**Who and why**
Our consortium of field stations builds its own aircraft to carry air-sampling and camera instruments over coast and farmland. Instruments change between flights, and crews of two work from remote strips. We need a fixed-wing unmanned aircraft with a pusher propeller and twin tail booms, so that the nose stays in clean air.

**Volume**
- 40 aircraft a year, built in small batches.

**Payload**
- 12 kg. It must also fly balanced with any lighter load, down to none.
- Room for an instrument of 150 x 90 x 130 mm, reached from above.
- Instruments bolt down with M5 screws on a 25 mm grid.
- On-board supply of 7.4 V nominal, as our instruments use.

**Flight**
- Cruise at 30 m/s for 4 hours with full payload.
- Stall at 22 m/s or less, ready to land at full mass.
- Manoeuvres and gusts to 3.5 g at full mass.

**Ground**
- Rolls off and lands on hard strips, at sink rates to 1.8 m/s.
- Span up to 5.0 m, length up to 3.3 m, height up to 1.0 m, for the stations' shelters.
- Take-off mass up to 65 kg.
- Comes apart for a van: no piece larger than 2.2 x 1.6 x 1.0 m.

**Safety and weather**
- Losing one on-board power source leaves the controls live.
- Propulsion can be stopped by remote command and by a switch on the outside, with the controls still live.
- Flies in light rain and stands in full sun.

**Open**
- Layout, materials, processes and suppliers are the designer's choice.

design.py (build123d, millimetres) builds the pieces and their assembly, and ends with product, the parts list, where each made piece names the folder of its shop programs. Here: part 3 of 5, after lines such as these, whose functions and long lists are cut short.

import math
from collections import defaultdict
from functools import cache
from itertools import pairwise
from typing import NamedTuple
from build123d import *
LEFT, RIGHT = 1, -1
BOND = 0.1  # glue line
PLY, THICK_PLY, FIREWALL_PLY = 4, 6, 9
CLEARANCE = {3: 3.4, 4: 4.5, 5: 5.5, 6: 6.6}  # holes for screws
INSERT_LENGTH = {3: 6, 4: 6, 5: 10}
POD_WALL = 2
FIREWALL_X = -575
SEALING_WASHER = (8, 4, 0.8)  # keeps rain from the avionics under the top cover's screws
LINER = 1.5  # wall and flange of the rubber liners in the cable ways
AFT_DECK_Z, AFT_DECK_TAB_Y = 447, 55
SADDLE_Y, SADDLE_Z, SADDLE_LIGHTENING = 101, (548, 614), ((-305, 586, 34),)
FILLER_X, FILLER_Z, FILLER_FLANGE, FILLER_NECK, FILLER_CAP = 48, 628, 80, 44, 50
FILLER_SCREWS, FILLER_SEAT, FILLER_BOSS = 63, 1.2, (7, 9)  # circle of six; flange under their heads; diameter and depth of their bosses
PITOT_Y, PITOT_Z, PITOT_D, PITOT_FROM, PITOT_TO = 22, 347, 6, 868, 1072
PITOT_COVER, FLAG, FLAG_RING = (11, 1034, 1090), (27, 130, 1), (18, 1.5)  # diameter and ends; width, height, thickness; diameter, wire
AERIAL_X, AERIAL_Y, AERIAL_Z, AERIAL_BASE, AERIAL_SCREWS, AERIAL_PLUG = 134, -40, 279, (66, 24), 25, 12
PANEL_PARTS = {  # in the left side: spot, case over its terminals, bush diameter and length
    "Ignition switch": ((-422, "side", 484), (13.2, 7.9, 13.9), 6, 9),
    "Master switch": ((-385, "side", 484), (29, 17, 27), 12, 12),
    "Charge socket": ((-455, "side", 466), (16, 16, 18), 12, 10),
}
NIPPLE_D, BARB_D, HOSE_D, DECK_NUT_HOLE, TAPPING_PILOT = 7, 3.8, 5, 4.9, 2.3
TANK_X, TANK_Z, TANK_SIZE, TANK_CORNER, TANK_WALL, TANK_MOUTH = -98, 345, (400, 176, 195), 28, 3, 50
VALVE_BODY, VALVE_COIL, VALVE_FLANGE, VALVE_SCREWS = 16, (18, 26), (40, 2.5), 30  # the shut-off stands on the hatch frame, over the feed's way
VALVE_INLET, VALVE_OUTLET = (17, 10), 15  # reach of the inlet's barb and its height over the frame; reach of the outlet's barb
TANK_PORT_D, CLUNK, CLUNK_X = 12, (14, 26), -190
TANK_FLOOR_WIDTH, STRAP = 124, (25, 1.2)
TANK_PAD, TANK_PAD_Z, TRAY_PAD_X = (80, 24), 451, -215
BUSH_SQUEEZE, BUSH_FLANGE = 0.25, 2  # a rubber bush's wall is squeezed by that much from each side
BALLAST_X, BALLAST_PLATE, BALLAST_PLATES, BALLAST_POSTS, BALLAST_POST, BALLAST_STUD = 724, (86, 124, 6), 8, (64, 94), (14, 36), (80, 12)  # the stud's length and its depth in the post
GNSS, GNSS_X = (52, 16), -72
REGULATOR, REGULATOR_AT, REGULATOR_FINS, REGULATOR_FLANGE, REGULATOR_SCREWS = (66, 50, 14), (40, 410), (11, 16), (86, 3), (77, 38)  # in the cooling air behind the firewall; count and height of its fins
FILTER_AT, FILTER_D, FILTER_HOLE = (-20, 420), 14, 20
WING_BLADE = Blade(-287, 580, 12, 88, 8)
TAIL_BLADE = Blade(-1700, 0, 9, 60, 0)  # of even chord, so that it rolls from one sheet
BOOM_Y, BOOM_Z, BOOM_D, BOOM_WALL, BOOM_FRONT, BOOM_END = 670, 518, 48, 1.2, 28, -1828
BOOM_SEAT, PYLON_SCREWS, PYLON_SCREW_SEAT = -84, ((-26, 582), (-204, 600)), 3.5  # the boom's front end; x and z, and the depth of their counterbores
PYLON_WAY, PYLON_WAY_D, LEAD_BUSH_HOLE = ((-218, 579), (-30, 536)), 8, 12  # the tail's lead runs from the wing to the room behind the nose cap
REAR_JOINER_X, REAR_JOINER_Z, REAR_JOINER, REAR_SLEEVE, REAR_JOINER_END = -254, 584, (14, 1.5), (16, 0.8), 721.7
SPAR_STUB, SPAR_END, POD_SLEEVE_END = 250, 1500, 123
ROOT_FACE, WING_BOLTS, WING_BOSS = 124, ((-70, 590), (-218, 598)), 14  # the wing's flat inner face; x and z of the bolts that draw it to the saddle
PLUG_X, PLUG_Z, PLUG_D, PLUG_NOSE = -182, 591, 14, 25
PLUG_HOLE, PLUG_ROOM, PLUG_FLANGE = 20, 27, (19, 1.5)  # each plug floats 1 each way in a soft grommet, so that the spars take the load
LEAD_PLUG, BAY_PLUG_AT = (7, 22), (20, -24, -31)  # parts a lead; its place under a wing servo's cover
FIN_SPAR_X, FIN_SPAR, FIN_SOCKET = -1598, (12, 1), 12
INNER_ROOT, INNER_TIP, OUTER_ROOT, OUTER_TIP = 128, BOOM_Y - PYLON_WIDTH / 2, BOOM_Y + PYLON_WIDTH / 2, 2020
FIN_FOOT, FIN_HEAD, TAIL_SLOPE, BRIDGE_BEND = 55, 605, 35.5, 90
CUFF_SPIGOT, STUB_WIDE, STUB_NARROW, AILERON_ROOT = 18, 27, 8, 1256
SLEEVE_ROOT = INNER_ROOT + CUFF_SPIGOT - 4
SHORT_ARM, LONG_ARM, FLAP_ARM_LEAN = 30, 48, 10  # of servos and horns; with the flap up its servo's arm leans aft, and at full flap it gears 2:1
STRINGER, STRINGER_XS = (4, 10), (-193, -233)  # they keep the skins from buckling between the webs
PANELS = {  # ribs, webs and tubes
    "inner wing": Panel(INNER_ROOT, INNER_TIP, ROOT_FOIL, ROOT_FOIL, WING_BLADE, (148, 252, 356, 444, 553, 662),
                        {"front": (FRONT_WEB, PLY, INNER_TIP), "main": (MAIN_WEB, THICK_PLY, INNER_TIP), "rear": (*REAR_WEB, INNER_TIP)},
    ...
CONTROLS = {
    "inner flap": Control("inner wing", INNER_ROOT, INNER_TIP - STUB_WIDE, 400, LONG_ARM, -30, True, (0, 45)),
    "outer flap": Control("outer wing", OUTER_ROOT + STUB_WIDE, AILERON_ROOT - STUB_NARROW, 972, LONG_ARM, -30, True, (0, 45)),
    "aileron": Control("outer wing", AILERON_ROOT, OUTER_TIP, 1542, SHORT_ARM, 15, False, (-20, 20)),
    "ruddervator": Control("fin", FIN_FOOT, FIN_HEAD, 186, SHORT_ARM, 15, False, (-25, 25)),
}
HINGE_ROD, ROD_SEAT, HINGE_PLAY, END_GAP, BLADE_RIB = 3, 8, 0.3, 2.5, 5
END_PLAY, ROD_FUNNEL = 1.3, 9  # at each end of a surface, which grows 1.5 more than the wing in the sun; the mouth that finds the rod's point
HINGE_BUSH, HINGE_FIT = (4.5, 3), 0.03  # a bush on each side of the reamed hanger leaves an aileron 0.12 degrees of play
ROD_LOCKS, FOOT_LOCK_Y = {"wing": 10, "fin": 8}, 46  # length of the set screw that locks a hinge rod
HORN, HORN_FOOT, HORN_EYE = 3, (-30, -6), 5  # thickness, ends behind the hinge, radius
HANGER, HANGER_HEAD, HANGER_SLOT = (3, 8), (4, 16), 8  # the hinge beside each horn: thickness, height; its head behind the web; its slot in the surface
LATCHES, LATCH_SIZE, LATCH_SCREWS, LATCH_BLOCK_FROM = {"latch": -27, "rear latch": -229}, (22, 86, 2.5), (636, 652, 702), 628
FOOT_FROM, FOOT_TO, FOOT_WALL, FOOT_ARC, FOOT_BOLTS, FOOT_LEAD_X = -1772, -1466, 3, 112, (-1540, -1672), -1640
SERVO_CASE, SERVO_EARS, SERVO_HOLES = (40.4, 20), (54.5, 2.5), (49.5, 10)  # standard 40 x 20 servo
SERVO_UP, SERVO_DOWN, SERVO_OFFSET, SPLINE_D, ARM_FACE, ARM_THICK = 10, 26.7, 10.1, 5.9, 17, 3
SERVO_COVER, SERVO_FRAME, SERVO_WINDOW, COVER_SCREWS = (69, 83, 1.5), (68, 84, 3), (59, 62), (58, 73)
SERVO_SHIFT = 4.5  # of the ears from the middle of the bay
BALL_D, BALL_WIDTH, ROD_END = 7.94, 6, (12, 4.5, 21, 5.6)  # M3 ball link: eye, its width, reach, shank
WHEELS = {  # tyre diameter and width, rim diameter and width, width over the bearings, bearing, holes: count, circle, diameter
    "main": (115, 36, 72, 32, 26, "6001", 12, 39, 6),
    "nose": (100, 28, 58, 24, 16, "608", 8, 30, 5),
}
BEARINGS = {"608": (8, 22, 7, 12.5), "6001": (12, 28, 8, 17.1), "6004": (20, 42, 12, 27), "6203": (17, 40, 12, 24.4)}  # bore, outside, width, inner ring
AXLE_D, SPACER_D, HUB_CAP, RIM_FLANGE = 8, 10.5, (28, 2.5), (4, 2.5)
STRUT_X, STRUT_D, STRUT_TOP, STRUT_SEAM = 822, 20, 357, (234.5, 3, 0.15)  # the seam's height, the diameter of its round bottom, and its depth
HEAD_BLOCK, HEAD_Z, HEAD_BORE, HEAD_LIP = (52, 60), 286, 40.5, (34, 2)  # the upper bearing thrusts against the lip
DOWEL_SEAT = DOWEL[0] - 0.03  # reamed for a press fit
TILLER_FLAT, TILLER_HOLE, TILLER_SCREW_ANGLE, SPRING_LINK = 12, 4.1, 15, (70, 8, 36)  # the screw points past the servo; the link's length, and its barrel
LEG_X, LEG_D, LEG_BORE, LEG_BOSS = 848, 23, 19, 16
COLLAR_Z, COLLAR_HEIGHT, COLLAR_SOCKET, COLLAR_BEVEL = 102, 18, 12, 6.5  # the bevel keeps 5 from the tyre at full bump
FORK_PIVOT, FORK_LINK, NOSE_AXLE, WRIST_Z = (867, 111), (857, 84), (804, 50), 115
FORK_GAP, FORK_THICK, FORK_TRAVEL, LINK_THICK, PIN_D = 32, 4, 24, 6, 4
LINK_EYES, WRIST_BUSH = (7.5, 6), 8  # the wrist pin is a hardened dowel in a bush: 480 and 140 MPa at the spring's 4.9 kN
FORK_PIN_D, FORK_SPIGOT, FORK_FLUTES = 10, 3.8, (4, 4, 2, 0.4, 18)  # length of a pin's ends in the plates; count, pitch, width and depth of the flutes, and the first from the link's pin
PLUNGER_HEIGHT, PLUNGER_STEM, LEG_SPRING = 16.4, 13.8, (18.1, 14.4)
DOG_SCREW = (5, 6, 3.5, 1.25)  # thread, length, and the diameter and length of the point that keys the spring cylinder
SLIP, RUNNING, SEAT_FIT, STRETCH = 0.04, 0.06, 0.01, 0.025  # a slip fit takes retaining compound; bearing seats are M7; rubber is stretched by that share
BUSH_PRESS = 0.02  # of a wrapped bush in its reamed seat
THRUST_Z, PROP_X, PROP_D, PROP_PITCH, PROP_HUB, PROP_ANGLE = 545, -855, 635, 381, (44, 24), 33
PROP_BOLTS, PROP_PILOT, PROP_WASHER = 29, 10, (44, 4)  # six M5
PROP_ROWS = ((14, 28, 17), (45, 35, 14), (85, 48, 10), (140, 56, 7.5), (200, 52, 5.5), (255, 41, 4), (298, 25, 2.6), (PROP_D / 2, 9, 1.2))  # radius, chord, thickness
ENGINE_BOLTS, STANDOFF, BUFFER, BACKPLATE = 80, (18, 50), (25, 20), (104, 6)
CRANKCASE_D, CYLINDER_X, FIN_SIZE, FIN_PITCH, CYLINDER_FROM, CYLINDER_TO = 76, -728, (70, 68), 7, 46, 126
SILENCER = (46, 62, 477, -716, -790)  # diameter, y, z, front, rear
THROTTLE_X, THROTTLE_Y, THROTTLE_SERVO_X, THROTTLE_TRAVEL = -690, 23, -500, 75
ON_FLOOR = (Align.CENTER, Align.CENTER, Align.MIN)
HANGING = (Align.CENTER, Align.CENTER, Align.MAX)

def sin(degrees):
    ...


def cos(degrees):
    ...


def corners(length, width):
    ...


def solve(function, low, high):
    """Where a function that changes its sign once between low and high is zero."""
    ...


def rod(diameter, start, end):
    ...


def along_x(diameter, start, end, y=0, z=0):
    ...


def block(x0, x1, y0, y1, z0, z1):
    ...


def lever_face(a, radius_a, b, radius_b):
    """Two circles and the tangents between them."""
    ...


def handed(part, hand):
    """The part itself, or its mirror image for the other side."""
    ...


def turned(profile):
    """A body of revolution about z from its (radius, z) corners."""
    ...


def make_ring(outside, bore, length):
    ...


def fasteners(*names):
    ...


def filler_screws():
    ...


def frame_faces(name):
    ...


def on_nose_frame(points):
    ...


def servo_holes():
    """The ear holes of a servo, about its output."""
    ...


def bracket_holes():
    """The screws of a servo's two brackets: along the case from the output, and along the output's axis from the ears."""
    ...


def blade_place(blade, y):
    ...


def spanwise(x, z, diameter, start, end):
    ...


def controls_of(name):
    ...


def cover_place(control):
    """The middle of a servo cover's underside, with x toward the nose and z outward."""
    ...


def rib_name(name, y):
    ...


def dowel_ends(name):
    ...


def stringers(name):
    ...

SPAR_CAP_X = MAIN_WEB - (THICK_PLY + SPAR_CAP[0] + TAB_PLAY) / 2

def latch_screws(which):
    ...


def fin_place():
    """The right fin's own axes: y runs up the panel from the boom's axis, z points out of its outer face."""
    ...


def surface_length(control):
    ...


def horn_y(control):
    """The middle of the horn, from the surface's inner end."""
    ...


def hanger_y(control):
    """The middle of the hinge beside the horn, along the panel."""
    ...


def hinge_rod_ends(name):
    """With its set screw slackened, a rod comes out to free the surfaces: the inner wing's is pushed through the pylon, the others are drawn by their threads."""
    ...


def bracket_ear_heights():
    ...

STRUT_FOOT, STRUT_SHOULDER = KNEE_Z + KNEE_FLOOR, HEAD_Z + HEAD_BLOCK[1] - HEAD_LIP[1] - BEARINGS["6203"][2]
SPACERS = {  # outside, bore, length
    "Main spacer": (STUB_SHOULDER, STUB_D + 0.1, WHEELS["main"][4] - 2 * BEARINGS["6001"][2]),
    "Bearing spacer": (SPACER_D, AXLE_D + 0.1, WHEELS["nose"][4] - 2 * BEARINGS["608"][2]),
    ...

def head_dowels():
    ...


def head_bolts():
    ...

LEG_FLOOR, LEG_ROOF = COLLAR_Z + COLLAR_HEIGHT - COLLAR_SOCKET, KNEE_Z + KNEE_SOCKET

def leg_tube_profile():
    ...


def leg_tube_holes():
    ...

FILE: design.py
def make_leg_tube():
    blank = turned([(LEG_BORE / 2, 0), *leg_tube_profile(), (LEG_BORE / 2, LEG_ROOF - LEG_FLOOR)])
    with BuildPart() as tube:
        add(blank)
        add([spanwise(0, z, diameter, -LEG_D, LEG_D) for z, diameter in leg_tube_holes()], mode=Mode.SUBTRACT)
    return tube.part


def collar_face():
    nose = FORK_PIVOT[0] - LEG_X + 8
    width = FORK_GAP - 0.2
    with BuildSketch() as face:
        Circle(width / 2)
        Rectangle(nose, width, align=(Align.MIN, Align.CENTER))
        fillet(face.vertices().group_by(Axis.X)[-1], 3)
    return face.face()


LINK_SLOT = (2, 23, LINK_THICK + 2, 6.5)  # middle, length, width, depth: the link goes through it, pinned to the plunger

def make_collar():
    """Closes the spring cylinder, whose axis is z here, and carries the fork's pivot."""
    face = collar_face()
    with BuildPart() as collar:
        extrude(face, amount=COLLAR_HEIGHT, dir=(0, 0, 1))
        add(rod(LEG_D, (0, 0, COLLAR_HEIGHT - COLLAR_SOCKET), (0, 0, COLLAR_HEIGHT)), mode=Mode.SUBTRACT)
        with BuildSketch():
            with Locations((LINK_SLOT[0], 0)):
                RectangleRounded(*LINK_SLOT[1:3], 2.5)
        extrude(amount=LINK_SLOT[3], mode=Mode.SUBTRACT)
        add(spanwise(FORK_PIVOT[0] - LEG_X, FORK_PIVOT[1] - COLLAR_Z, FORK_PIN_D + RUNNING, -20, 20), mode=Mode.SUBTRACT)
        add(spanwise(0, WRIST_Z - COLLAR_Z, DOG_SCREW[0], -20, 20), mode=Mode.SUBTRACT)  # M5
        split(bisect_by=Plane((face.bounding_box().min.X, 0, COLLAR_BEVEL), z_dir=(1, 0, 1)))
    return collar.part


def fork_point(point, angle):
    """Where a point of the fork lies when the wheel has risen by that angle."""
    return (Vector(point) - Vector(FORK_PIVOT)).rotate(Axis.Z, -angle) + Vector(FORK_PIVOT)


LINK_LENGTH = math.hypot(FORK_LINK[0] - LEG_X, WRIST_Z - FORK_LINK[1])
LINK_RAISED = fork_point(FORK_LINK, FORK_TRAVEL)
STROKE = round(LINK_RAISED.Y + math.sqrt(LINK_LENGTH ** 2 - (LINK_RAISED.X - LEG_X) ** 2) - WRIST_Z, 2)
PLUNGER_SLOT = (LINK_THICK + 0.4, WRIST_Z - LEG_FLOOR + LINK_EYES[1] + 0.5)  # width, depth


def plunger_profile():
    radius, top = (LEG_BORE - RUNNING) / 2, LEG_ROOF - LEG_FLOOR - STROKE
    return [(radius - 0.4, 0), (radius, 0.4), (radius, PLUNGER_HEIGHT), (PLUNGER_STEM / 2, PLUNGER_HEIGHT), (PLUNGER_STEM / 2, top - 1), (PLUNGER_STEM / 2 - 1, top)]


def make_plunger():
    profile = plunger_profile()
    blank = turned([(0, 0), *profile, (0, profile[-1][1])])
    with BuildPart() as plunger:
        add(blank)
        Box(2 * LEG_BORE, *PLUNGER_SLOT, align=ON_FLOOR, mode=Mode.SUBTRACT)
        add(spanwise(0, WRIST_Z - LEG_FLOOR, DOWEL_SEAT, -20, 20), mode=Mode.SUBTRACT)
    return plunger.part


def make_leg_link():
    with BuildPart() as link:
        with BuildSketch():
            add(lever_face((0, 0), LINK_EYES[0], (LINK_LENGTH, 0), LINK_EYES[1]))
        extrude(amount=LINK_THICK / 2, both=True)
        Hole((FORK_PIN_D + RUNNING) / 2)
        with Locations((LINK_LENGTH, 0)):
            Hole(WRIST_BUSH / 2)
    return link.part


def fork_eyes():
    """The pivot, the link's pin and the axle in a fork plate's axes: the aircraft's x and z, from the pivot."""
    return [Vector(point) - Vector(FORK_PIVOT) for point in (FORK_PIVOT, FORK_LINK, NOSE_AXLE)]


def fork_flutes():
    """The two ends of each flute, beyond the arm's edges."""
    (count, pitch, _, _, start), (_, link, axle) = FORK_FLUTES, fork_eyes()
    along = (axle - link).normalized()
    return [[link + along * (start + k * pitch) + along.rotate(Axis.Z, 90) * side * 12 for side in (-1, 1)] for k in range(count)]


def fork_face():
    pivot, link, axle = fork_eyes()
    return (lever_face(pivot, 8, link, 9) + lever_face(link, 9, axle, 8)).face()


def make_fork_plate():
    """Fluted on both faces, so that it serves either side."""
    _, _, width, depth, _ = FORK_FLUTES
    with BuildPart() as plate:
        extrude(Pos(0, 0, -FORK_THICK / 2) * fork_face(), amount=FORK_THICK, dir=(0, 0, 1))
        with Locations(*fork_eyes()):
            Hole(AXLE_D / 2)
        with BuildSketch(Plane.XY.offset(FORK_THICK / 2), Plane.XY.offset(-FORK_THICK / 2)):
            for start, end in fork_flutes():
                SlotCenterPoint((start + end) / 2, end, width)
        extrude(amount=depth, both=True, mode=Mode.SUBTRACT)
    return plate.part


FORK_PIN_LENGTH, FORK_PIN_END, FORK_PIN_TAP = FORK_GAP + 2 * FORK_SPIGOT, AXLE_D - 0.02, (4, 0.7, 11)  # thread, pitch, depth


def fork_pin_profile():
    """From one end to the other; the ends carry the load into the plates, and the screws only hold these on."""
    end = FORK_PIN_END / 2
    half = [(end - 0.4, 0), (end, 0.4), (end, FORK_SPIGOT), (FORK_PIN_D / 2, FORK_SPIGOT)]
    return [*half, *[(radius, FORK_PIN_LENGTH - z) for radius, z in reversed(half)]]


def make_fork_pin():
    blank = turned([(0, 0), *fork_pin_profile(), (0, FORK_PIN_LENGTH)])
    with BuildPart() as pin:
        add(blank)
        add(tapped_ends(FORK_PIN_LENGTH, *FORK_PIN_TAP), mode=Mode.SUBTRACT)
    return pin.part


def tapped_ends(length, thread, pitch, depth):
    return [rod(diameter, (0, 0, end), (0, 0, end + way * deep)) for end, way in ((0, 1), (length, -1)) for diameter, deep in ((thread, depth), (thread - pitch, depth + 3))]


def tapped_post(diameter, length, thread, pitch, depth):
    """A round bar with chamfered ends and a tapped hole in each."""
    with BuildPart() as post:
        Cylinder(diameter / 2, length, align=ON_FLOOR)
        chamfer(post.edges().filter_by(GeomType.CIRCLE), 0.4)
        add(tapped_ends(length, thread, pitch, depth), mode=Mode.SUBTRACT)
    return post.part


POSTS = {  # diameter, length, thread, pitch, depth
    "Nose axle": (FORK_PIN_END, FORK_PIN_LENGTH, *FORK_PIN_TAP),
    "Engine standoff": (*STANDOFF, 6, 1, 19),
    "Ballast post": (*BALLAST_POST, 6, 1, 13.5),
}


def make_post(name):
    return tapped_post(*POSTS[name])


def make_prop_washer():
    with BuildPart() as washer:
        with BuildSketch():
            Circle(PROP_WASHER[0] / 2)
            Circle(PROP_PILOT / 2 + 0.15, mode=Mode.SUBTRACT)
            with PolarLocations(PROP_BOLTS / 2, 6):
                Circle(CLEARANCE[5] / 2, mode=Mode.SUBTRACT)
        extrude(amount=PROP_WASHER[1] / 2, both=True)
    return washer.part


def make_flag():
    """Hangs from its eye, at the origin."""
    width, height, thickness = FLAG
    with BuildPart() as flag:
        with BuildSketch():
            with Locations((0, 6 - height / 2)):
                RectangleRounded(width, height, 3)
            Circle(2.5, mode=Mode.SUBTRACT)
        extrude(amount=thickness / 2, both=True)
    return flag.part


def make_pitot_cover():
    """A sleeve along z with an eye in its closed end."""
    diameter, start, end = PITOT_COVER
    with BuildPart() as cover:
        Cylinder(diameter / 2, end - start, align=ON_FLOOR)
        fillet(cover.edges().filter_by(GeomType.CIRCLE), 1.5)
        add([rod(PITOT_D, (0, 0, 0), (0, 0, PITOT_TO - start)), spanwise(0, end - start - 6, 5, -10, 10)], mode=Mode.SUBTRACT)
        with Locations((0, diameter / 2 + 1, end - start), (0, -diameter / 2 - 1, end - start)):
            Box(diameter + 1, diameter, 22, mode=Mode.SUBTRACT)
    return cover.part


# ======== Bought parts

CAP_HEADS = {3: (5.5, 3, 2.5), 4: (7, 4, 3), 5: (8.5, 5, 4), 6: (10, 6, 5)}  # diameter, height, key
BUTTON_HEADS = {3: (5.7, 1.65, 2), 4: (7.6, 2.2, 2.5), 5: (9.5, 2.75, 3), 6: (10.5, 3.3, 4)}
LOCK_NUTS = {3: (5.5, 2.4, 4), 5: (8, 4.7, 6.2), 6: (10, 5.2, 7), 10: (16, 8.4, 11.4)}  # across flats, hexagon, height
WASHER_M6, LARGE_WASHER_M4, LARGE_WASHER_M6, PENNY_WASHER_M6, WASHER_M10 = (12, 6.4, 1.6), (12, 4.3, 1), (18, 6.4, 1.6), (25, 6.4, 1.5), (20, 10.5, 2)


def socket(top, key, depth):
    with BuildSketch(Plane.XY.offset(top)) as hexagon:
        RegularPolygon(key / 2, 6, major_radius=False)
    return Solid.extrude(hexagon.sketch.face(), Vector(0, 0, -depth))


def make_cap_screw(thread, length):
    diameter, height, key = CAP_HEADS[thread]
    recess = socket(height, key, height * 0.55)
    with BuildPart() as screw:
        Cylinder(diameter / 2, height, align=ON_FLOOR)
        Cylinder(thread / 2, length, align=HANGING)
        add(recess, mode=Mode.SUBTRACT)
    return screw.part


def make_button_screw(thread, length):
    diameter, height, key = BUTTON_HEADS[thread]
    recess = socket(height, key, height * 0.6)
    with BuildPart() as screw:
        with BuildSketch(Plane.XZ):
            with BuildLine():
                Polyline((key * 0.62, height), (0, height), (0, -length), (thread / 2, -length), (thread / 2, 0), (diameter / 2, 0), (diameter / 2, height * 0.15))
                RadiusArc((diameter / 2, height * 0.15), (key * 0.62, height), -diameter * 0.6)
            make_face()
        revolve(axis=Axis.Z)
        add(recess, mode=Mode.SUBTRACT)
    return screw.part


def make_dog_screw():
    thread, length, point, reach = DOG_SCREW
    recess = socket(0, thread / 2, length * 0.4)
    with BuildPart() as screw:
        Cylinder(thread / 2, length - reach, align=HANGING)
        Cylinder(point / 2, length, align=HANGING)
        add(recess, mode=Mode.SUBTRACT)
    return screw.part


def make_set_screw(thread, length):
    recess = socket(0, thread / 2, length * 0.4)
    with BuildPart() as screw:
        Cylinder(thread / 2, length, align=HANGING)
        add(recess, mode=Mode.SUBTRACT)
    return screw.part


def make_tapping_screw(length):
    with BuildPart() as screw:
        Cylinder(2.8, 2.2, align=ON_FLOOR)
        fillet(screw.edges().sort_by(Axis.Z)[-1], 1)
        Cylinder(1.45, length, align=HANGING)
    return screw.part


def make_nut(thread, flats, hexagon, height):
    with BuildPart() as nut:
        with BuildSketch():
            RegularPolygon(flats / 2, 6, major_radius=False)
        extrude(amount=hexagon)
        Cylinder(flats * 0.45, height, align=ON_FLOOR)
        Hole(thread / 2)
    return nut.part


def make_lock_nut(thread):
    return make_nut(thread, *LOCK_NUTS[thread])


def make_insert(thread):
    return turned([(thread / 2, 0), (thread / 2 + 0.5, 0), (thread / 2 + 0.5, -INSERT_LENGTH[thread]), (thread / 2, -INSERT_LENGTH[thread])])


def make_deck_nut():
    return turned([(1.5, -1), (4.5, -1), (4.5, 0), (2.5, 0), (2.5, PLY - 0.2), (1.5, PLY - 0.2)])


def make_pin(diameter, length, align=ON_FLOOR):
    with BuildPart() as pin:
        Cylinder(diameter / 2, length, align=align)
        chamfer(pin.edges().filter_by(GeomType.CIRCLE), diameter / 10)
    return pin.part


def make_wrapped_bush(pin, seat, length):
    return make_ring(seat + BUSH_PRESS, pin + HINGE_FIT, length)


def make_inner_ring(name):
    bore_d, _, width, ring = BEARINGS[name]
    return make_ring(ring, bore_d, width)


def make_outer_ring(name):
    """With its balls and its seals, which lie a little under the faces."""
    _, outside, width, ring = BEARINGS[name]
    inner, lip = ring / 2 + 0.05, (0.4 * ring + 0.6 * outside) / 2
    return turned([(inner, 0.2), (lip, 0.2), (lip, 0), (outside / 2, 0), (outside / 2, width), (lip, width), (lip, width - 0.2), (inner, width - 0.2)])


def make_leg_spring():
    return make_ring(*LEG_SPRING, LEG_ROOF - LEG_FLOOR - PLUNGER_HEIGHT)


def make_servo_case():
    """The ears' underside lies on z = 0, the output on the z axis."""
    with BuildPart() as case:
        with Locations((-SERVO_OFFSET, 0, -SERVO_DOWN)):
            Box(*SERVO_CASE, SERVO_UP + SERVO_DOWN, align=ON_FLOOR)
        fillet(case.edges().filter_by(Axis.Z), 1)
        with BuildSketch():
            with Locations((-SERVO_OFFSET, 0)):
                RectangleRounded(SERVO_EARS[0], SERVO_CASE[1], 1.6)
            with Locations(*servo_holes()):
                Circle(2.2, mode=Mode.SUBTRACT)
        extrude(amount=SERVO_EARS[1])
        with BuildSketch(Plane.XY.offset(SERVO_UP)):
            Circle(6.5)
            with Locations((-8, 0)):
                Circle(5)
        extrude(amount=1.6)
        add(rod(SPLINE_D + 0.1, (0, 0, SERVO_UP - 4), (0, 0, ARM_FACE)), mode=Mode.SUBTRACT)
    return case.part


def make_servo_output(arm):
    """The splined shaft with its aluminium arm, which points along x."""
    with BuildPart() as output:
        with BuildSketch(Plane.XY.offset(ARM_FACE)):
            add(lever_face((0, 0), 6, (arm, 0), 4))
            with Locations((arm, 0)):
                Circle(1.5, mode=Mode.SUBTRACT)  # M3
        extrude(amount=-ARM_THICK)
        add([rod(SPLINE_D, (0, 0, SERVO_UP - 3.9), (0, 0, ARM_FACE)), rod(10, (0, 0, SERVO_UP + 1.8), (0, 0, ARM_FACE)), rod(5.4, (0, 0, ARM_FACE), (0, 0, ARM_FACE + 1.2))])
    return output.part


def make_ball_link():
    """The ball's bore runs along y, the shank along -z."""
    eye, width, reach, shank = ROD_END
    with BuildPart() as body:
        Cylinder(eye / 2, width, rotation=(90, 0, 0))
        with Locations((0, 0, -reach)):
            Cylinder(shank / 2, reach - eye / 2 - 1, align=ON_FLOOR)
            Cylinder(width / 2 - 0.2, reach - eye / 2 + 1, align=ON_FLOOR)
            Cylinder(1.5, 10, align=ON_FLOOR, mode=Mode.SUBTRACT)  # M3
        Sphere(BALL_D / 2 + 0.03, rotation=(90, 0, 0), mode=Mode.SUBTRACT)
    return body.part


def make_link_ball():
    with BuildPart() as ball:
        Sphere(BALL_D / 2, rotation=(90, 0, 0))
        Box(2 * BALL_D, BALL_WIDTH, 2 * BALL_D, mode=Mode.INTERSECT)
        Cylinder(1.5, 2 * BALL_D, rotation=(90, 0, 0), mode=Mode.SUBTRACT)
    return ball.part


def make_spring_link():
    """It hangs along z like a pushrod."""
    length, diameter, barrel = SPRING_LINK
    with BuildPart() as link:
        Cylinder(1.5, length, align=HANGING)
        with Locations((0, 0, -length / 2)):
            Cylinder(diameter / 2, barrel)
    return link.part


def make_wing_plug():
    """Its neck lies in the grommet, between a flange and a bead."""
    (flange, thickness), neck, bead = PLUG_FLANGE, PLUG_D / 2, -PLY - BUSH_FLANGE
    return turned([(0, -14), (neck - 1, -14), (neck + 1, bead - 1), (neck + 1, bead), (neck, bead), (neck, BUSH_FLANGE), (flange / 2, BUSH_FLANGE), (flange / 2, BUSH_FLANGE + thickness),
                   (4.9, BUSH_FLANGE + thickness), (4.9, PLUG_NOSE - 1), (4, PLUG_NOSE), (0, PLUG_NOSE)])


def make_wing_socket():
    return turned([(0, -18), (PLUG_D / 2, -18), (PLUG_D / 2, 0), (5.6, 0), (5, -0.6), (5, -14), (0, -14)])


def make_lead_plug():
    """A plug in its socket, in the run of a lead along z."""
    return make_pin(*LEAD_PLUG)


# The engine's axis is x, through y = z = 0.
BACKPLATE_X = FIREWALL_X - STANDOFF[1] - BUFFER[1]
HUB_FACE_X = PROP_X + PROP_HUB[1] / 2
THROTTLE_Z = AFT_DECK_Z + SERVO_CASE[1] / 2
CRANK_D = 17


def make_crankcase():
    """With its backplate, the generator's stator, the reed block and the carburettor."""
    side, thickness = BACKPLATE
    low = THROTTLE_Z - THRUST_Z
    with BuildPart() as case:
        with BuildSketch(Plane.XY):
            Polygon((BACKPLATE_X, 0), (BACKPLATE_X, 30), (BACKPLATE_X - 25, 30), (BACKPLATE_X - 35, CRANKCASE_D / 2), (-770, CRANKCASE_D / 2), (-790, 24), (-816, 21), (-816, 0), align=None)
        revolve(axis=Axis.X)
        with BuildSketch(Plane.YZ.offset(BACKPLATE_X)):
            RectangleRounded(side, side, 12)
            with Locations(*corners(ENGINE_BOLTS, ENGINE_BOLTS)):
                Circle(CLEARANCE[6] / 2, mode=Mode.SUBTRACT)
        extrude(amount=-thickness)
        add([block(CYLINDER_X - 29, CYLINDER_X + 29, -CYLINDER_FROM + 6, CYLINDER_FROM - 6, -29, 29), along_x(50, BACKPLATE_X, BACKPLATE_X + 32)])
        add([block(THROTTLE_X - 22, THROTTLE_X + 22, -16, 16, low + 20, -25), block(THROTTLE_X - 17, THROTTLE_X + 17, -18, 18, low - 16, low + 20)])
        add([rod(28, (THROTTLE_X, 0, low - 26), (THROTTLE_X, 0, low)), along_x(BARB_D, THROTTLE_X, THROTTLE_X + 28, -10, low - 8)])
        add([along_x(CRANK_D + 0.1, -820, BACKPLATE_X + 40), spanwise(THROTTLE_X, low, 5.1, -14, 20)], mode=Mode.SUBTRACT)
    return case.part


def make_cylinder():
    """It points along y, with its plug cap."""
    length, height = FIN_SIZE
    with BuildPart() as cylinder:
        add([spanwise(CYLINDER_X, 0, 50, CYLINDER_FROM - 6, CYLINDER_TO - 4), block(CYLINDER_X - 29, CYLINDER_X + 29, CYLINDER_FROM - 6, CYLINDER_FROM, -29, 29)])
        for y in range(CYLINDER_TO, CYLINDER_FROM + 10, -FIN_PITCH):
            with BuildSketch(Plane.XZ.offset(-y)):
                with Locations((CYLINDER_X, 0)):
                    RectangleRounded(length, height, 13)
            extrude(amount=2 if y < CYLINDER_TO else 5)
        add([block(CYLINDER_X - 21, CYLINDER_X + 21, CYLINDER_TO, CYLINDER_TO + 8, z - 1.2, z + 1.2) for z in (-19, -10, 10, 19)])
        add([spanwise(CYLINDER_X + x, z, 6, CYLINDER_TO, CYLINDER_TO + 3) for x, z in corners(50, 50)])
        add([spanwise(CYLINDER_X - 6, 0, 16, CYLINDER_TO, CYLINDER_TO + 22), along_x(11, CYLINDER_X - 6, CYLINDER_X + 22, CYLINDER_TO + 14)])
    return cylinder.part


def make_silencer(side):
    diameter, y, z, front, rear = SILENCER
    z -= THRUST_Z
    with BuildPart() as silencer:
        add(along_x(diameter, front, rear, y, z))
        fillet(silencer.edges().filter_by(GeomType.CIRCLE), 7)
        add(block(CYLINDER_X - 10, CYLINDER_X + 4, y - 12, y + 12, z, -FIN_SIZE[1] / 2))
        add(rod(16, (rear + 16, y, z), (rear + 16, y - 14, z - 48)))
        add(rod(13, (rear + 16, y - 7, z - 24), (rear + 16, y - 15, z - 51)), mode=Mode.SUBTRACT)
    return handed(silencer.part, side)


def prop_bolts():
    return [(PROP_BOLTS / 2 * cos(60 * k), PROP_BOLTS / 2 * sin(60 * k)) for k in range(6)]


def make_crankshaft():
    """With the propeller hub and the generator's bell."""
    with BuildPart() as shaft:
        with BuildSketch(Plane.XY):
            Polygon((HUB_FACE_X - 30, 0), (HUB_FACE_X - 30, PROP_PILOT / 2), (HUB_FACE_X, PROP_PILOT / 2), (HUB_FACE_X, PROP_HUB[0] / 2), (-822, PROP_HUB[0] / 2), (-816.2, 18), (-816.2, CRANK_D / 2),
                    (BACKPLATE_X + 32.2, CRANK_D / 2), (BACKPLATE_X + 32.2, 25.5), (BACKPLATE_X + 5, 25.5), (BACKPLATE_X + 5, 31), (BACKPLATE_X + 34, 31), (BACKPLATE_X + 39, 22), (BACKPLATE_X + 39, 0), align=None)
        revolve(axis=Axis.X)
        add([along_x(5, HUB_FACE_X, HUB_FACE_X + 16, y, z) for y, z in prop_bolts()], mode=Mode.SUBTRACT)  # M5
    return shaft.part


def make_throttle_lever():
    """The butterfly's shaft along z, with its lever along x, whose outer face lies on z = 0."""
    with BuildPart() as lever:
        with BuildSketch():
            add(lever_face((0, 0), 6, (SHORT_ARM, 0), 4))
            with Locations((SHORT_ARM, 0)):
                Circle(1.5, mode=Mode.SUBTRACT)  # M3
        extrude(amount=-ARM_THICK)
        Cylinder(2.5, THROTTLE_Y + 13.9, align=HANGING)
        Cylinder(4.5, THROTTLE_Y - 18.1, align=HANGING)
    return lever.part


def make_propeller():
    """Its axis is x and its blades lie along z. It pushes toward +x when it turns about +x."""
    sections = []
    for radius, chord, thickness in PROP_ROWS:
        twist = min(math.degrees(math.atan(PROP_PITCH / (math.tau * radius))), 12 + radius * 0.3)
        plane = Plane((0, 0, radius), x_dir=(-sin(twist), cos(twist), 0), z_dir=(0, 0, 1))
        back = [(-0.42 * chord, 0), (-0.42 * chord, -0.6 * thickness), (-0.05 * chord, -1.1 * thickness), (0.58 * chord, 0)]
        face = [(-0.42 * chord, 0), (-0.42 * chord, 0.5 * thickness), (-0.05 * chord, 0.4 * thickness), (0.58 * chord, 0)]
        sections.append(plane * Face(Wire([Edge.make_bezier(*back), Edge.make_bezier(*face)])))
    blade = Solid.make_loft([section.outer_wire() for section in sections])
    with BuildPart() as propeller:
        add([blade, blade.rotate(Axis.X, 180), along_x(PROP_HUB[0], -PROP_HUB[1] / 2, PROP_HUB[1] / 2)])
        add([along_x(PROP_PILOT + 0.1, -20, 20), *(along_x(5.3, -20, 20, y, z) for y, z in prop_bolts())], mode=Mode.SUBTRACT)
    return propeller.part


def make_buffer():
    diameter, height = BUFFER
    return turned([(0, -18), (3, -18), (3, 0), (diameter / 2, 0), (diameter / 2, height), (3, height), (3, height + 18), (0, height + 18)])


def make_box(length, width, height, radius=3):
    with BuildPart() as box:
        Box(length, width, height, align=ON_FLOOR)
        fillet(box.edges().filter_by(Axis.Z), radius)
    return box.part


def make_instrument(size, sockets):
    """A cased unit with a row of sockets in its top."""
    _, width, height = size
    case = make_box(*size)
    with BuildPart() as unit:
        add(case)
        chamfer(unit.faces().sort_by(Axis.Z)[-1].edges(), 1.5)
        with Locations((0, 0, height)):
            with GridLocations(1, width / (sockets + 0.5), 1, sockets):
                Box(9, 12, 4, align=ON_FLOOR)
    return unit.part


def make_regulator():
    """A finned case on a flange, whose back lies on z = 0."""
    (length, width, height), (count, fin), (flange, thickness) = REGULATOR, REGULATOR_FINS, REGULATOR_FLANGE
    with BuildPart() as regulator:
        with BuildSketch():
            RectangleRounded(flange, width, 3)
            with Locations(*corners(*REGULATOR_SCREWS)):
                Circle(CLEARANCE[3] / 2, mode=Mode.SUBTRACT)
        extrude(amount=thickness)
        Box(length, width, height, align=ON_FLOOR)
        with GridLocations((length - 1.5) / (count - 1), 1, count, 1):
            Box(1.5, width, height + fin, align=ON_FLOOR)
    return regulator.part


def make_gnss_antenna():
    with BuildPart() as antenna:
        Cylinder(GNSS[0] / 2, GNSS[1], align=ON_FLOOR)
        fillet(antenna.edges().sort_by(Axis.Z)[-1], 8)
    return antenna.part


def make_blade_antenna():
    """It hangs from z = 0."""
    with BuildPart() as antenna:
        with BuildSketch():
            SlotOverall(*AERIAL_BASE)
            with GridLocations(2 * AERIAL_SCREWS, 1, 2, 1):
                Circle(1.6, mode=Mode.SUBTRACT)
        extrude(amount=-5)
        for depth, x, length, width in ((5, 0, 42, 14), (14, -3, 35, 8), (66, -14, 20, 4)):
            with BuildSketch(Plane.XY.offset(-depth)):
                with Locations((x, 0)):
                    Ellipse(length / 2, width / 2)
        loft(ruled=True)
        add(rod(9.5, (AERIAL_PLUG, 0, 0), (AERIAL_PLUG, 0, 26)))
    return antenna.part


def make_strap(width, height):
    """A loop round a load of that section and the deck under it. It runs round z, and the load stands on y = 0."""
    with BuildPart() as strap:
        with BuildSketch() as loop:
            with Locations((0, -PLY)):
                Rectangle(width, height + PLY, align=(Align.CENTER, Align.MIN))
            inside = loop.face()
            offset(amount=STRAP[1])
            add(inside, mode=Mode.SUBTRACT)
        extrude(amount=STRAP[0] / 2, both=True)
    return strap.part


BARB, WAY = BARB_D / 2, 1.2  # radii of a hose tail and of its bore


def make_vent_nipple():
    """A hose fitting through the skin, whose face lies on z = 0."""
    return turned([(WAY, -14), (BARB, -14), (BARB, -4), (NIPPLE_D / 2, -4), (NIPPLE_D / 2, 0), (5, 0), (5, 2), (BARB, 2), (BARB, 11), (WAY, 11)])


def make_drain_valve():
    """A spring keeps it shut until its stem is pushed in."""
    return turned([(0, -14), (BARB, -14), (BARB, -6), (NIPPLE_D / 2, -6), (NIPPLE_D / 2, 0), (5, 0), (5, 5), (2, 5), (2, 11), (0, 11)])


def make_fuel_valve():
    """Its flange lies on z = 0, with the outlet under it and the inlet along x."""
    (coil, length), (flange, thickness), (reach, height) = VALVE_COIL, VALVE_FLANGE, VALVE_INLET
    with BuildPart() as valve:
        with BuildSketch():
            RectangleRounded(VALVE_BODY, flange, 3)
            with GridLocations(1, VALVE_SCREWS, 1, 2):
                Circle(CLEARANCE[3] / 2, mode=Mode.SUBTRACT)
        extrude(amount=thickness)
        Box(VALVE_BODY, VALVE_BODY, VALVE_BODY, align=ON_FLOOR)
        with Locations((0, 0, VALVE_BODY)):
            Cylinder(coil / 2, length, align=ON_FLOOR)
        add([along_x(BARB_D, 0, reach, 0, height), rod(BARB_D, (0, 0, 0), (0, 0, -VALVE_OUTLET))])
        add([along_x(2 * WAY, 0, reach, 0, height), rod(3, (0, 0, height - 3), (0, 0, height + 3)), rod(2 * WAY, (0, 0, height), (0, 0, -VALVE_OUTLET))], mode=Mode.SUBTRACT)
    return valve.part


def make_tank_nipple():
    """Its shank spreads the tank's bush, and a barb behind the bush keeps it in."""
    shank, grip = NIPPLE_D / 2, TANK_WALL + 2 * BUSH_FLANGE
    return turned([(WAY, -grip - 12), (BARB, -grip - 12), (BARB, -grip - 3), (shank + 0.5, -grip), (shank, -grip), (shank, 0), (6, 0), (6, 2), (BARB, 2), (BARB, 11), (WAY, 11)])


def make_bush(bore_d, hole, wall):
    """A rubber bush, as it is before it is squeezed between a hole and what passes through it. The wall's outer face lies on z = 0."""
    inner, outer = bore_d / 2 - BUSH_SQUEEZE, hole / 2 + BUSH_SQUEEZE
    return turned([(inner, BUSH_FLANGE), (outer + 2, BUSH_FLANGE), (outer + 2, 0), (outer, 0), (outer, -wall), (outer + 0.6, -wall), (outer - 0.6, -wall - BUSH_FLANGE), (inner, -wall - BUSH_FLANGE)])


def make_liner(length, width, wall):
    """Edging for a slot in a frame, whose rear face lies on z = 0."""
    with BuildPart() as liner:
        for grown, depth in ((2 * LINER, -LINER), (-BOND, wall)):
            with BuildSketch():
                SlotOverall(length + grown, width + grown)
                SlotOverall(length - 2 * LINER, width - 2 * LINER, mode=Mode.SUBTRACT)
            extrude(amount=depth)
    return liner.part


def make_tank_pad(length):
    """It runs along z from the tank's wall."""
    return make_box(*TANK_PAD, length)


def make_clunk():
    radius, length = CLUNK[0] / 2, CLUNK[1]
    return turned([(0, 0), (radius - 2, 0), (radius, 2), (radius, length - 10), (BARB, length - 8), (BARB, length), (0, length)])


def make_fuel_filter():
    radius = FILTER_D / 2
    return turned([(WAY, -28), (BARB, -28), (BARB, -18), (radius, -17), (radius, 17), (BARB, 18), (BARB, 28), (WAY, 28)])


def make_tank_grommet():
    bore_r, mouth = FILLER_NECK / 2 * (1 - STRETCH), TANK_MOUTH / 2 * (1 + STRETCH)
    return turned([(bore_r, 2), (mouth + 2, 2), (mouth + 2, 0), (mouth, 0), (mouth, -TANK_WALL - 3), (bore_r, -TANK_WALL - 3)])


def make_filler_neck():
    radius, length = FILLER_NECK / 2, FILLER_Z - TANK_Z - TANK_SIZE[2] + 10
    blank = turned([(radius - 1.5, -length), (radius - 1, -length), (radius, 2 - length), (radius, 0), (FILLER_FLANGE / 2, 0), (FILLER_FLANGE / 2, 1.5), (FILLER_FLANGE / 2 - 3, 3.5),
                    (FILLER_CAP / 2 + 0.4, 3.5), (FILLER_CAP / 2 + 0.4, 1), (radius - 1.5, 1)])
    with BuildPart() as neck:
        add(blank)
        with Locations(*[(x, y, 3.5) for x, y in filler_screws()]):
            CounterBoreHole(1.6, 3.1, 3.5 - FILLER_SEAT, 3.5)
    return neck.part


def make_filler_cap():
    radius = FILLER_NECK / 2 - 1.5
    blank = turned([(0, -12), (radius, -12), (radius, 1), (FILLER_CAP / 2, 1), (FILLER_CAP / 2, 3.8), (0, 3.8)])
    with BuildPart() as cap:
        add(blank)
        with BuildSketch(Plane.XY.offset(3.8)):
            with Locations((3, 0)):
                SlotOverall(34, 13)
            SlotOverall(24, 10, mode=Mode.SUBTRACT)
        extrude(amount=-2.5, mode=Mode.SUBTRACT)
    return cap.part


def make_pitot():
    return make_ring(PITOT_D, 2, PITOT_TO - PITOT_FROM)


def make_eyelet():
    half = FLAG[2] / 2
    return turned([(2.1, -half - 0.4), (4.2, -half - 0.4), (4.2, -half), (2.5, -half), (2.5, half), (4.2, half), (4.2, half + 0.4), (2.1, half + 0.4)])


def make_flag_ring():
    diameter, wire = FLAG_RING
    with BuildPart() as ring:
        with BuildSketch(Plane.XZ):
            with Locations(((diameter - wire) / 2, 0)):
                RectangleRounded(wire, 2.2, 0.5)
        revolve(axis=Axis.Z)
    return ring.part


def make_toggle_switch(name):
    """Its body lies under z = 0, against the wall."""
    _, case, bush, length = PANEL_PARTS[name]
    with BuildPart() as switch:
        Box(*case, align=HANGING)
        Cylinder(bush / 2, length, align=ON_FLOOR)
        add(rod(bush * 0.45, (0, 0, length - 2), (bush / 4, 0, length + bush * 1.5)))
    return switch.part


def make_power_socket(case, bush, length):
    """Its body lies under z = 0, against the wall."""
    with BuildPart() as jack:
        Box(*case, align=HANGING)
        Cylinder(bush / 2, length, align=ON_FLOOR)
        with Locations((0, 0, length)):
            with GridLocations(4.5, 1, 2, 1):
                Hole(1, 8)
    return jack.part


# ======== Where each copy goes, what holds it and how it comes in

X, Y, Z = Vector(1, 0, 0), Vector(0, 1, 0), Vector(0, 0, 1)
SIDES = {LEFT: "Left", RIGHT: "Right"}
PLACES, BODIES = defaultdict(list), defaultdict(list, airframe=[])
JOINS, JOINTS, LOOPS, DRIVES, CABLES = [], [], [], [], []
SERVO_DRIVE = {"rated": 1.1, "peak": 3.2, "speed": 460, "brake": False}  # N m and deg/s of the servo's arm at 7.4 V; a third of stall in steady use


class Frame:
    """The axes of a sub-assembly. A mirrored frame puts the same things on the other side of the aircraft."""

    def __init__(self, base=Location(), mirror=1):
        self.base, self.mirror = base, mirror

    def __mul__(self, step):
        return Frame(self.base * step, self.mirror)

    def point(self, point):
        p = (self.base * Pos(Vector(point))).position
        return Vector(p.X, p.Y * self.mirror, p.Z)

    def way(self, way):
        return (self.point(way) - self.point((0, 0, 0))).normalized()

    def place(self, origin=(0, 0, 0), z=Z, x=None, flat=False):
        """For a piece that is its own mirror image: about its xy plane if flat, else about its xz plane."""
        x = x or Plane((0, 0, 0), z_dir=z).x_dir
        return Plane(self.point(origin), x_dir=self.way(x), z_dir=self.way(z) * (self.mirror if flat else 1)).location


AIRCRAFT = Frame()


def listed(vector):
    return [round(size, 4) for size in Vector(vector)]


def copy(piece, place=Location(), body="airframe"):
    PLACES[piece].append(place)
    BODIES[body].append(f"{piece}-{len(PLACES[piece])}")
    return BODIES[body][-1]


def copies(piece, part):
    return [place * part for place in PLACES[piece]]


def join(kind, one, *others):
    JOINS.extend([one, other, kind] for other in others)


def melt_in(piece, *inserts):
    join("press", piece, *inserts)  # knurled inserts, set with heat


def first(*names):
    return {"put": list(names)}


def put(names, way, travel):
    return {"put": [names] if isinstance(names, str) else list(names), "from": listed(way), "travel": travel}


def put_along(names, *moves):
    return {"put": [names] if isinstance(names, str) else list(names), "path": [listed(move) for move in moves]}


def aside(name, steps):
    return {"group": name, "steps": steps}


def fasten(piece, frame, points, way, travel, body="airframe"):
    """Screws, nuts or washers that all come in along one direction."""
    return put([copy(piece, frame.place(point, way), body) for point in points], frame.way(way), travel)


def hinge(name, on, moves, at, axis, travel=None):
    JOINTS.append({"name": name, "type": "hinge", "on": on, "moves": moves, "at": listed(at), "axis": listed(axis), **({"range": list(travel)} if travel else {})})


def fit_servo(name, frame, ears, forward, arm):
    """A servo whose output points along the frame's y."""
    return copy("Servo case", frame.place(ears, Y, forward)), copy("Servo output", frame.place(ears, Y, arm), f"{name} servo arm")


def fit_brackets(frame, output_x, ears_y, plate, screw, servo):
    """Two brackets and a servo under a plate, whose underside is the frame's z = 0."""
    holes = [(output_x + x, ears_y + y, plate) for x, y in bracket_holes()]
    brackets = [copy("Servo bracket", frame.place((x, ears_y, 0), -Z, -Y)) for x, _, _ in holes[::2]]
    ears = [(x, ears_y + SERVO_EARS[1], -z) for x, _, _ in holes[::2] for z in bracket_ear_heights()]
    return [put(brackets, frame.way(-Z), 30), fasten(screw, frame, holes, Z, 20), put(servo, frame.way(-Z), 70), fasten("Screw M3x6", frame, ears, Y, 40)]


class Linkage(NamedTuple):
    """A pushrod with a ball link and a screw at each end, the servo's first. It points from the servo to the follower."""
    rod: str
    links: list
    screws: list
    along: Vector
    axis: Vector

    def made_up(self):
        return [first(self.rod), put(self.links[0], -self.along, 20), put(self.links[1], self.along, 20)]


def fit_linkage(name, frame, servo, output, arm, pivot, lever, pushrod, follower, travel, sense, lengths=(14, 14)):
    """The servo's arm stands on output and the follower's lever on pivot, both in their outer faces. A pushrod is its piece and its length."""
    pins = [point + Y * BALL_WIDTH / 2 for point in (output + arm, pivot + lever)]
    along, axis = (pins[1] - pins[0]).normalized(), frame.way(Y) * (frame.mirror * sense)
    bodies, rod_body, (piece, length) = (f"{name} servo arm", follower), f"{name} pushrod", pushrod
    shaft = copy(piece, frame.place((pins[0] + pins[1]) / 2 + along * length / 2, along), rod_body)
    places = [frame.place(pin, way, Y.cross(way)) for pin, way in zip(pins, (-along, along))]
    links = [[copy("Ball link", place, rod_body), copy("Link ball", place, body)] for place, body in zip(places, bodies)]
    hinge(name, "airframe", bodies[0], frame.point(output), axis, travel)
    hinge(f"{name} rod", bodies[0], rod_body, frame.point(pins[0]), axis)  # ball joints at both ends, which move in one plane
    LOOPS.append({"between": [rod_body, follower], "at": listed(frame.point(pins[1])), "axis": listed(axis)})
    DRIVES.append({"joint": name, "by": list(servo), **SERVO_DRIVE})
    screws = [fasten(f"Link screw M3x{size}", frame, [pin + Y * BALL_WIDTH / 2], Y, 20, body) for size, pin, body in zip(lengths, pins, bodies)]
    return Linkage(shaft, links, screws, frame.way(along), axis)


def threaded_rod(length):
    return f"Pushrod M3x{length}", length

def control_levers(key):
    """The servo's output and arm, and the surface's pivot and horn, in the panel's axes. All but the flaps' form a parallelogram."""
    control = CONTROLS[key]
    blade = PANELS[control.panel].blade
    output = (cover_place(control) * Pos(SERVO_OFFSET, SERVO_SHIFT + ARM_FACE, -SERVO_CASE[1] / 2)).position
    horn = (X * sin(control.lean) + Z * cos(control.lean) * (-1 if control.below else 1)).rotate(Axis.Y, -blade.droop) * control.lever
    arm = Vector(-sin(FLAP_ARM_LEAN), 0, -cos(FLAP_ARM_LEAN)) * SHORT_ARM if control.below else horn
    return output, arm, Vector(blade.x, output.Y, blade.z), horn


def servo_angle(key, deflection):
    """How far the servo turns to put a flap down by that angle."""
    output, arm, pivot, horn = control_levers(key)
    length, eye = (pivot + horn - output - arm).length, pivot + horn.rotate(Axis.Y, -deflection)
    return round(solve(lambda angle: (eye - output - arm.rotate(Axis.Y, -angle)).length - length, 0, 100), 1)


def flaps_at(deflection):
    return {f"{title.lower()} {key}": servo_angle(key, deflection) for title in SIDES.values() for key, control in CONTROLS.items() if control.below}


def fit_control(key, frame, side):
    """A surface, and its servo under a cover. Gives the steps that hang the surface and those that connect it."""
    control, name = CONTROLS[key], f"{SIDES[side].lower()} {key}"
    blade, length = PANELS[control.panel].blade, surface_length(control)
    own, out = frame * blade_place(blade, control.root + END_GAP), -Z if control.below else Z
    skin = copy(f"{SIDES[side]} {key}", own.place(x=X), name)
    rib, hanger = "ruddervator rib" if blade is TAIL_BLADE else "surface rib", hanger_y(control) - control.root - END_GAP
    guide = [((horn_y(control) + length) / 2, -1)] if key == "aileron" else []  # halves the rod's longest blind run
    bushed, plain = [(hanger + way * HANGER_SLOT / 2, way) for way in (1, -1)], [*guide, (0, 1), (length, -1)]
    ribs = [copy(piece.capitalize(), own.place((0, y, 0), Z * way * frame.mirror, X), name) for piece, stations in ((f"bushed {rib}", bushed), (rib, plain)) for y, way in stations]
    horn = copy(f"{key.split()[-1].capitalize()} horn", own.place((0, horn_y(control), 0), X.cross(out), X, flat=True), name)
    join("glue", skin, *ribs, horn)
    join("glue", horn, ribs[0])
    inside = []
    for piece, (y, way), which in zip(ribs, bushed, ("outer", "inner")):  # both are bonded on a rod, which lines their bushes up
        bush = copy("Hinge bush", own.place((0, y + way * (END_PLAY - END_GAP), 0), Y * way), name)
        join("press", piece, bush)
        inside += [aside(f"{name} {which} bearing", [first(piece), put(bush, own.way(Y * -way), 10)]), put(f"@{name} {which} bearing", own.way(-Y), y + 15)]
    inside += [put(piece, own.way(Y * -way), (y if way > 0 else length - y) + 15) for piece, (y, way) in zip(ribs[2:], plain)]
    hang = [aside(name, [first(skin), *inside, put(horn, own.way(out), 30)]), put(f"@{name}", frame.way(-X), 120)]

    cover = frame * cover_place(control)
    output, arm, pivot, lever = control_levers(key)
    servo = fit_servo(name, frame, output - Y * ARM_FACE, Plane(cover_place(control)).x_dir, arm)
    lid = copy("Flap servo cover" if control.below else "Slotted servo cover", cover.place((0, 0, SERVO_COVER[2] / 2), x=X, flat=True))
    pushrod = threaded_rod(85 if control.below else 45 if blade is TAIL_BLADE else 70)
    travel = (0, servo_angle(key, control.travel[1])) if control.below else control.travel
    linkage = fit_linkage(name, frame, servo, output, arm, pivot, lever, pushrod, name, travel, -1)
    hinge(f"{name} hinge", "airframe", name, frame.point(pivot), linkage.axis)
    nuts = fasten("Lock nut M3", frame, [output + arm - Y * ARM_THICK], -Y, 15, f"{name} servo arm"), fasten("Lock nut M3", frame, [pivot + lever - Y * HORN], -Y, 15, name)
    unit = [first(lid), *fit_brackets(cover, SERVO_OFFSET, SERVO_SHIFT, SERVO_COVER[2], "Screw M3x5", servo)]
    if control.below:  # the arm lies inside the wing, so its ball link goes in with it, and the rod follows through the slot
        unit += [put(linkage.links[0], frame.way(Y), 15), linkage.screws[0], nuts[0]]
        outside = [put(linkage.rod, linkage.along, 60), put(linkage.links[1], linkage.along, 20)]
    else:
        outside = [aside(f"{name} pushrod", linkage.made_up()), put_along(f"@{name} pushrod", frame.way(Y) * 5, frame.way(out) * 40), linkage.screws[0], nuts[0]]
    plug = [put(copy("Lead plug", cover.place(BAY_PLUG_AT, Y)), cover.way(Z), 60)] if blade is WING_BLADE else []
    connect = [*plug, aside(f"{name} servo", unit), put(f"@{name} servo", cover.way(Z), 90),
               fasten("Screw M3x5", cover, [(x, y, SERVO_COVER[2]) for x, y in corners(*COVER_SCREWS)], Z, 20), *outside, linkage.screws[1], nuts[1]]
    return hang, connect


def fit_stiffeners(name, frame, ribs, webs, skins):
    """A wing's dowel, stringers and spar caps, which drop into the ribs' notches."""
    start, end = dowel_ends(name)
    dowel = copy(f"{name.capitalize()} dowel", frame.place(start, end - start))
    join("glue", dowel, ribs[min(ribs)], *skins)
    steps = [put(dowel, X, 20)]
    for strip in stringers(name):
        inward = strip.plane.x_dir
        piece = copy(f"Stringer {strip.end - strip.start}", frame.place(strip.plane.origin + inward * STRINGER[1] / 2, strip.plane.z_dir, inward))
        join("glue", piece, skins[not strip.upper], *[rib for y, rib in ribs.items() if strip.start < y < strip.end])
        steps.append(put(piece, frame.way(-inward), 20))
    if name == "outer wing":
        for piece, skin, way in zip(("Upper spar cap", "Lower spar cap"), skins, (Z, -Z)):
            cap = copy(piece, frame.place((SPAR_CAP_X, 0, 0), X, Y, flat=True))
            join("glue", cap, webs["main"], skin)
            steps.append(put(cap, way, 20))
    return steps


def fit_rod_lock(frame, blade, y, carrier):
    """The insert under a hinge rod, and its set screw: two steps."""
    length = ROD_LOCKS["fin" if blade is TAIL_BLADE else "wing"]
    head = Vector(blade.x, y, blade.z - HINGE_ROD / 2 - length)
    insert = copy("Insert M3", frame.place(head + Z * 0.8, -Z))
    melt_in(carrier, insert)
    return put(insert, frame.way(-Z), 15), fasten(f"Set screw M3x{length}", frame, [head], -Z, 20)


def fit_wing_plug(frame, y, carrier):
    """A grommet in a panel's root, and the plug that floats in it."""
    grommet, plug = (copy(piece, frame.place((PLUG_X, y, PLUG_Z), -Y)) for piece in ("Plug grommet", "Wing plug"))
    join("press", grommet, carrier, plug)
    return [put(grommet, frame.way(-Y), 30), put(plug, frame.way(-Y), 40)]


def fit_panel(name, side):
    """Spars and ribs, skins, end pieces, surfaces and servos of one wing panel or fin."""
    panel, title, label = PANELS[name], name.capitalize(), f"{SIDES[side]} {name}"
    hand = -side if name == "fin" else side
    frame = Frame(fin_place() if name == "fin" else Location(), hand)
    up, out = frame.way(Z), frame.way(Y)
    webs = {which: copy(f"{title} {which} web", frame.place((x, 0, 0), X, Y, flat=True)) for which, (x, _, _) in panel.webs.items()}
    ribs = {y: copy(rib_name(name, y), frame.place((0, y, 0), -Y, X, flat=True)) for y in panel.ribs}
    root_rib, *other_ribs = ribs.values()
    steps = [first(root_rib), put(webs.values(), -up, 70), put(other_ribs, up, 70)]
    for which, web in webs.items():
        join("glue", web, *[rib for y, rib in ribs.items() if y < panel.webs[which][2]])

    piece, start = {"inner wing": ("Wing sleeve", SLEEVE_ROOT), "outer wing": ("Spar tube", OUTER_ROOT - SPAR_STUB), "fin": ("Fin spar", FIN_FOOT - 2 * FIN_SOCKET)}[name]
    x, z, _, end = panel.tubes[0]
    tube = copy(piece, frame.place((x, start, z), Y))
    join("glue", tube, *[rib for y, rib in ribs.items() if y < end])
    tubes = [tube]
    if name == "inner wing":
        tubes.append(copy("Rear sleeve", frame.place((REAR_JOINER_X, start, REAR_JOINER_Z), Y)))
        join("glue", tubes[1], *ribs.values())
    elif name == "outer wing":
        stop = copy("Joiner stop", frame.place((REAR_JOINER_X, panel.ribs[1] + PLY, REAR_JOINER_Z), Y))
        join("glue", stop, other_ribs[0])
        steps.append(put(stop, up, 40))
    for control in controls_of(name).values():
        hanger = copy("Fin hanger" if name == "fin" else "Wing hanger", frame.place((panel.blade.x, hanger_y(control), panel.blade.z), -Y, X, flat=True))
        join("glue", hanger, webs["rear"])
        bay = frame * cover_place(control)
        seat = copy("Servo frame", bay.place((0, 0, -SERVO_FRAME[2] / 2), x=X, flat=True))
        join("glue", seat, *[rib for y, rib in ribs.items() if abs(y - control.bay) < SERVO_FRAME[1]])
        steps += [put(hanger, X, 30), put(seat, bay.way(Z), 30)]
    steps.append(put(tubes, -out, end - panel.root + 30))

    skins = [copy(f"{label} {face} skin", frame.place(x=X)) for face in (("outer", "inner") if name == "fin" else ("upper", "lower"))]
    for skin in skins:
        join("glue", skin, *ribs.values(), *webs.values())
    join("glue", *skins)
    if name != "fin":
        inner = name == "inner wing"
        stubs = [("Wide stub", panel.tip - STUB_WIDE / 2)] if inner else [("Wide stub", panel.root + STUB_WIDE / 2), ("Narrow stub", AILERON_ROOT - STUB_NARROW / 2)]
        carriers = [copy(stub, frame.place((0, y, 0), x=X)) for stub, y in stubs]
        join("glue", webs["rear"], *carriers)
        lock = fit_rod_lock(frame, panel.blade, stubs[0][1], carriers[0])
        end_rib = ribs[panel.ribs[-1 if inner else 0]]
        if inner:
            connector = copy("Wing socket", frame.place((PLUG_X, panel.tip, PLUG_Z), Y))
            bush = copy("Lead bush", frame.place((PYLON_WAY[0][0], panel.tip - PLY, PYLON_WAY[0][1]), -Y))
            join("glue", end_rib, connector)
            join("press", bush, end_rib)
            steps += [put(bush, -out, 15), put(connector, out, 30)]
        else:
            steps += fit_wing_plug(frame, panel.root, end_rib)
        steps += [*fit_stiffeners(name, frame, ribs, webs, skins), put(carriers, -X, 40)]
        for latch in LATCHES:
            hard_point = copy(f"{label} {latch} block", frame.place(x=X))
            spots = [spot for spot in latch_screws(latch) if panel.root < spot.origin.Y < panel.tip]
            inserts = [copy("Insert M4", frame.place(spot.origin - spot.z_dir * (3 if inner else 4), spot.z_dir)) for spot in spots]
            join("glue", hard_point, end_rib, skins[0])
            melt_in(hard_point, *inserts)
            steps += [put(hard_point, frame.way(spots[0].z_dir), 40), put(inserts, frame.way(spots[0].z_dir), 20)]
    steps += [put(skins[1], -up, 60), put(skins[0], up, 60)]

    if name == "inner wing":
        cuff = copy(f"{SIDES[side]} root cuff", frame.place(x=X))
        inserts = [copy("Insert M5", frame.place((x, SADDLE_Y + THICK_PLY / 2, z), -Y)) for x, z in WING_BOLTS]
        join("glue", cuff, root_rib, *tubes, *skins)
        melt_in(cuff, *inserts)
        seats = [Vector(x, OUTER_ROOT - PYLON_SCREW_SEAT, z) for x, z in PYLON_SCREWS]
        steps += [put(cuff, -out, 50), put(inserts, -out, 50), *fit_wing_plug(frame, panel.root, cuff), put(copy("Pylon", Pos(0, side * BOOM_Y, 0)), out, 30),
                  fasten("Large washer M4", frame, seats, Y, 15), fasten("Screw M4x14", frame, [seat + Y * LARGE_WASHER_M4[2] for seat in seats], Y, 25)]
    elif name == "outer wing":
        tip = copy(f"{SIDES[side]} wing tip", frame.place(x=X))
        join("glue", tip, other_ribs[-1], *skins)
        steps.append(put(tip, out, 30))
    else:
        foot = copy(f"{SIDES[side]} fin foot", frame.place(x=X))
        inserts = [copy("Insert M5", frame.place((x, BOOM_D / 2 + 1, 0), -Y)) for x in FOOT_BOLTS]
        join("glue", foot, root_rib, tube, *skins)
        melt_in(foot, *inserts)
        lock = fit_rod_lock(frame, panel.blade, FOOT_LOCK_Y, foot)
        steps += [put(foot, -out, 60), put(inserts, -out, 30)]

    start, end = hinge_rod_ends(name)
    hinge_rod = copy(f"{title} hinge rod", frame.place((panel.blade.x, start, panel.blade.z), Y))
    hung = [fit_control(key, frame, side) for key in controls_of(name)]
    steps += [step for hang, _ in hung for step in hang]
    steps += [put(hinge_rod, -out, end - start + 20), *lock]
    steps += [step for _, connect in hung for step in connect]
    return aside(label.lower(), steps), frame, [other_ribs[-1], tube, *skins]


def fit_fasteners(name, land):
    """The inserts of one land, and the screws that go into them."""
    inserts, screws = [], []
    for spot in fasteners(name):
        insert = copy("Insert M4", AIRCRAFT.place(spot.origin - spot.z_dir * (POD_WALL + 0.4), spot.z_dir))
        melt_in(land, insert)
        inserts.append(put(insert, spot.z_dir, 20))
        seat = spot.origin
        if name == "cover":
            screws.append(fasten("Sealing washer", AIRCRAFT, [seat], spot.z_dir, 20))
            seat += spot.z_dir * SEALING_WASHER[2]
        screws.append(fasten("Screw M4x8", AIRCRAFT, [seat], spot.z_dir, 20))
    return inserts, screws


def fit_bearing(name, place, seat, inner_body, outer_body):
    """The outer ring is pressed in; the inner one slides on."""
    rings = [copy(f"Bearing {name} inner ring", place, inner_body), copy(f"Bearing {name} outer ring", place, outer_body)]
    join("press", seat, rings[1])
    return rings


def fit_wheel(kind, name, frame, carrier):
    """A wheel about the frame's z, on two bearings with a spacer between them."""
    _, _, _, _, core, bearing, *_ = WHEELS[kind]
    hub, tyre = (copy(f"{kind.capitalize()} {piece}", frame.place(), name) for piece in ("hub", "tyre"))
    join("press", hub, tyre)
    join("glue", hub, tyre)  # all over the seat and the flanges: at 30 m/s the tyre pulls on the bond with 0.4 MPa at most
    piece = "Main spacer" if kind == "main" else "Bearing spacer"
    spacer = put(copy(piece, frame.place((0, 0, -SPACERS[piece][2] / 2)), carrier), frame.way(Z), 30)
    inner, outer = (put(fit_bearing(bearing, frame.place(Z * way * core / 2, Z * -way), hub, carrier, name), frame.way(Z * way), 30) for way in (-1, 1))
    hinge(name, carrier, name, frame.point((0, 0, 0)), Y)
    return aside(name, [first(hub), inner, spacer, outer, put(tyre, frame.way(Z), 50)])


def fit_steering_head(nose_frame):
    """Both bearings go in from below, and the head is dowelled and screwed to the nose frame."""
    head, rear = copy("Steering head", Pos(STRUT_X, 0, HEAD_Z)), frame_faces("nose")[0]
    bearings = [put(fit_bearing(name, Pos(STRUT_X, 0, z), head, "nose strut", "airframe"), -Z, 70) for name, z in (("6203", STRUT_SHOULDER), ("6004", HEAD_Z))]
    dowels = [copy("Head dowel", AIRCRAFT.place((rear, y, z), X)) for y, z in on_nose_frame(head_dowels())]
    join("press", head, *dowels)
    return aside("steering head", [first(head), *bearings, put(dowels, -X, 20), put(nose_frame, -X, 20),
                                   fasten("Screw M6x14", AIRCRAFT, [(rear, y, z) for y, z in on_nose_frame(head_bolts())], -X, 25)])
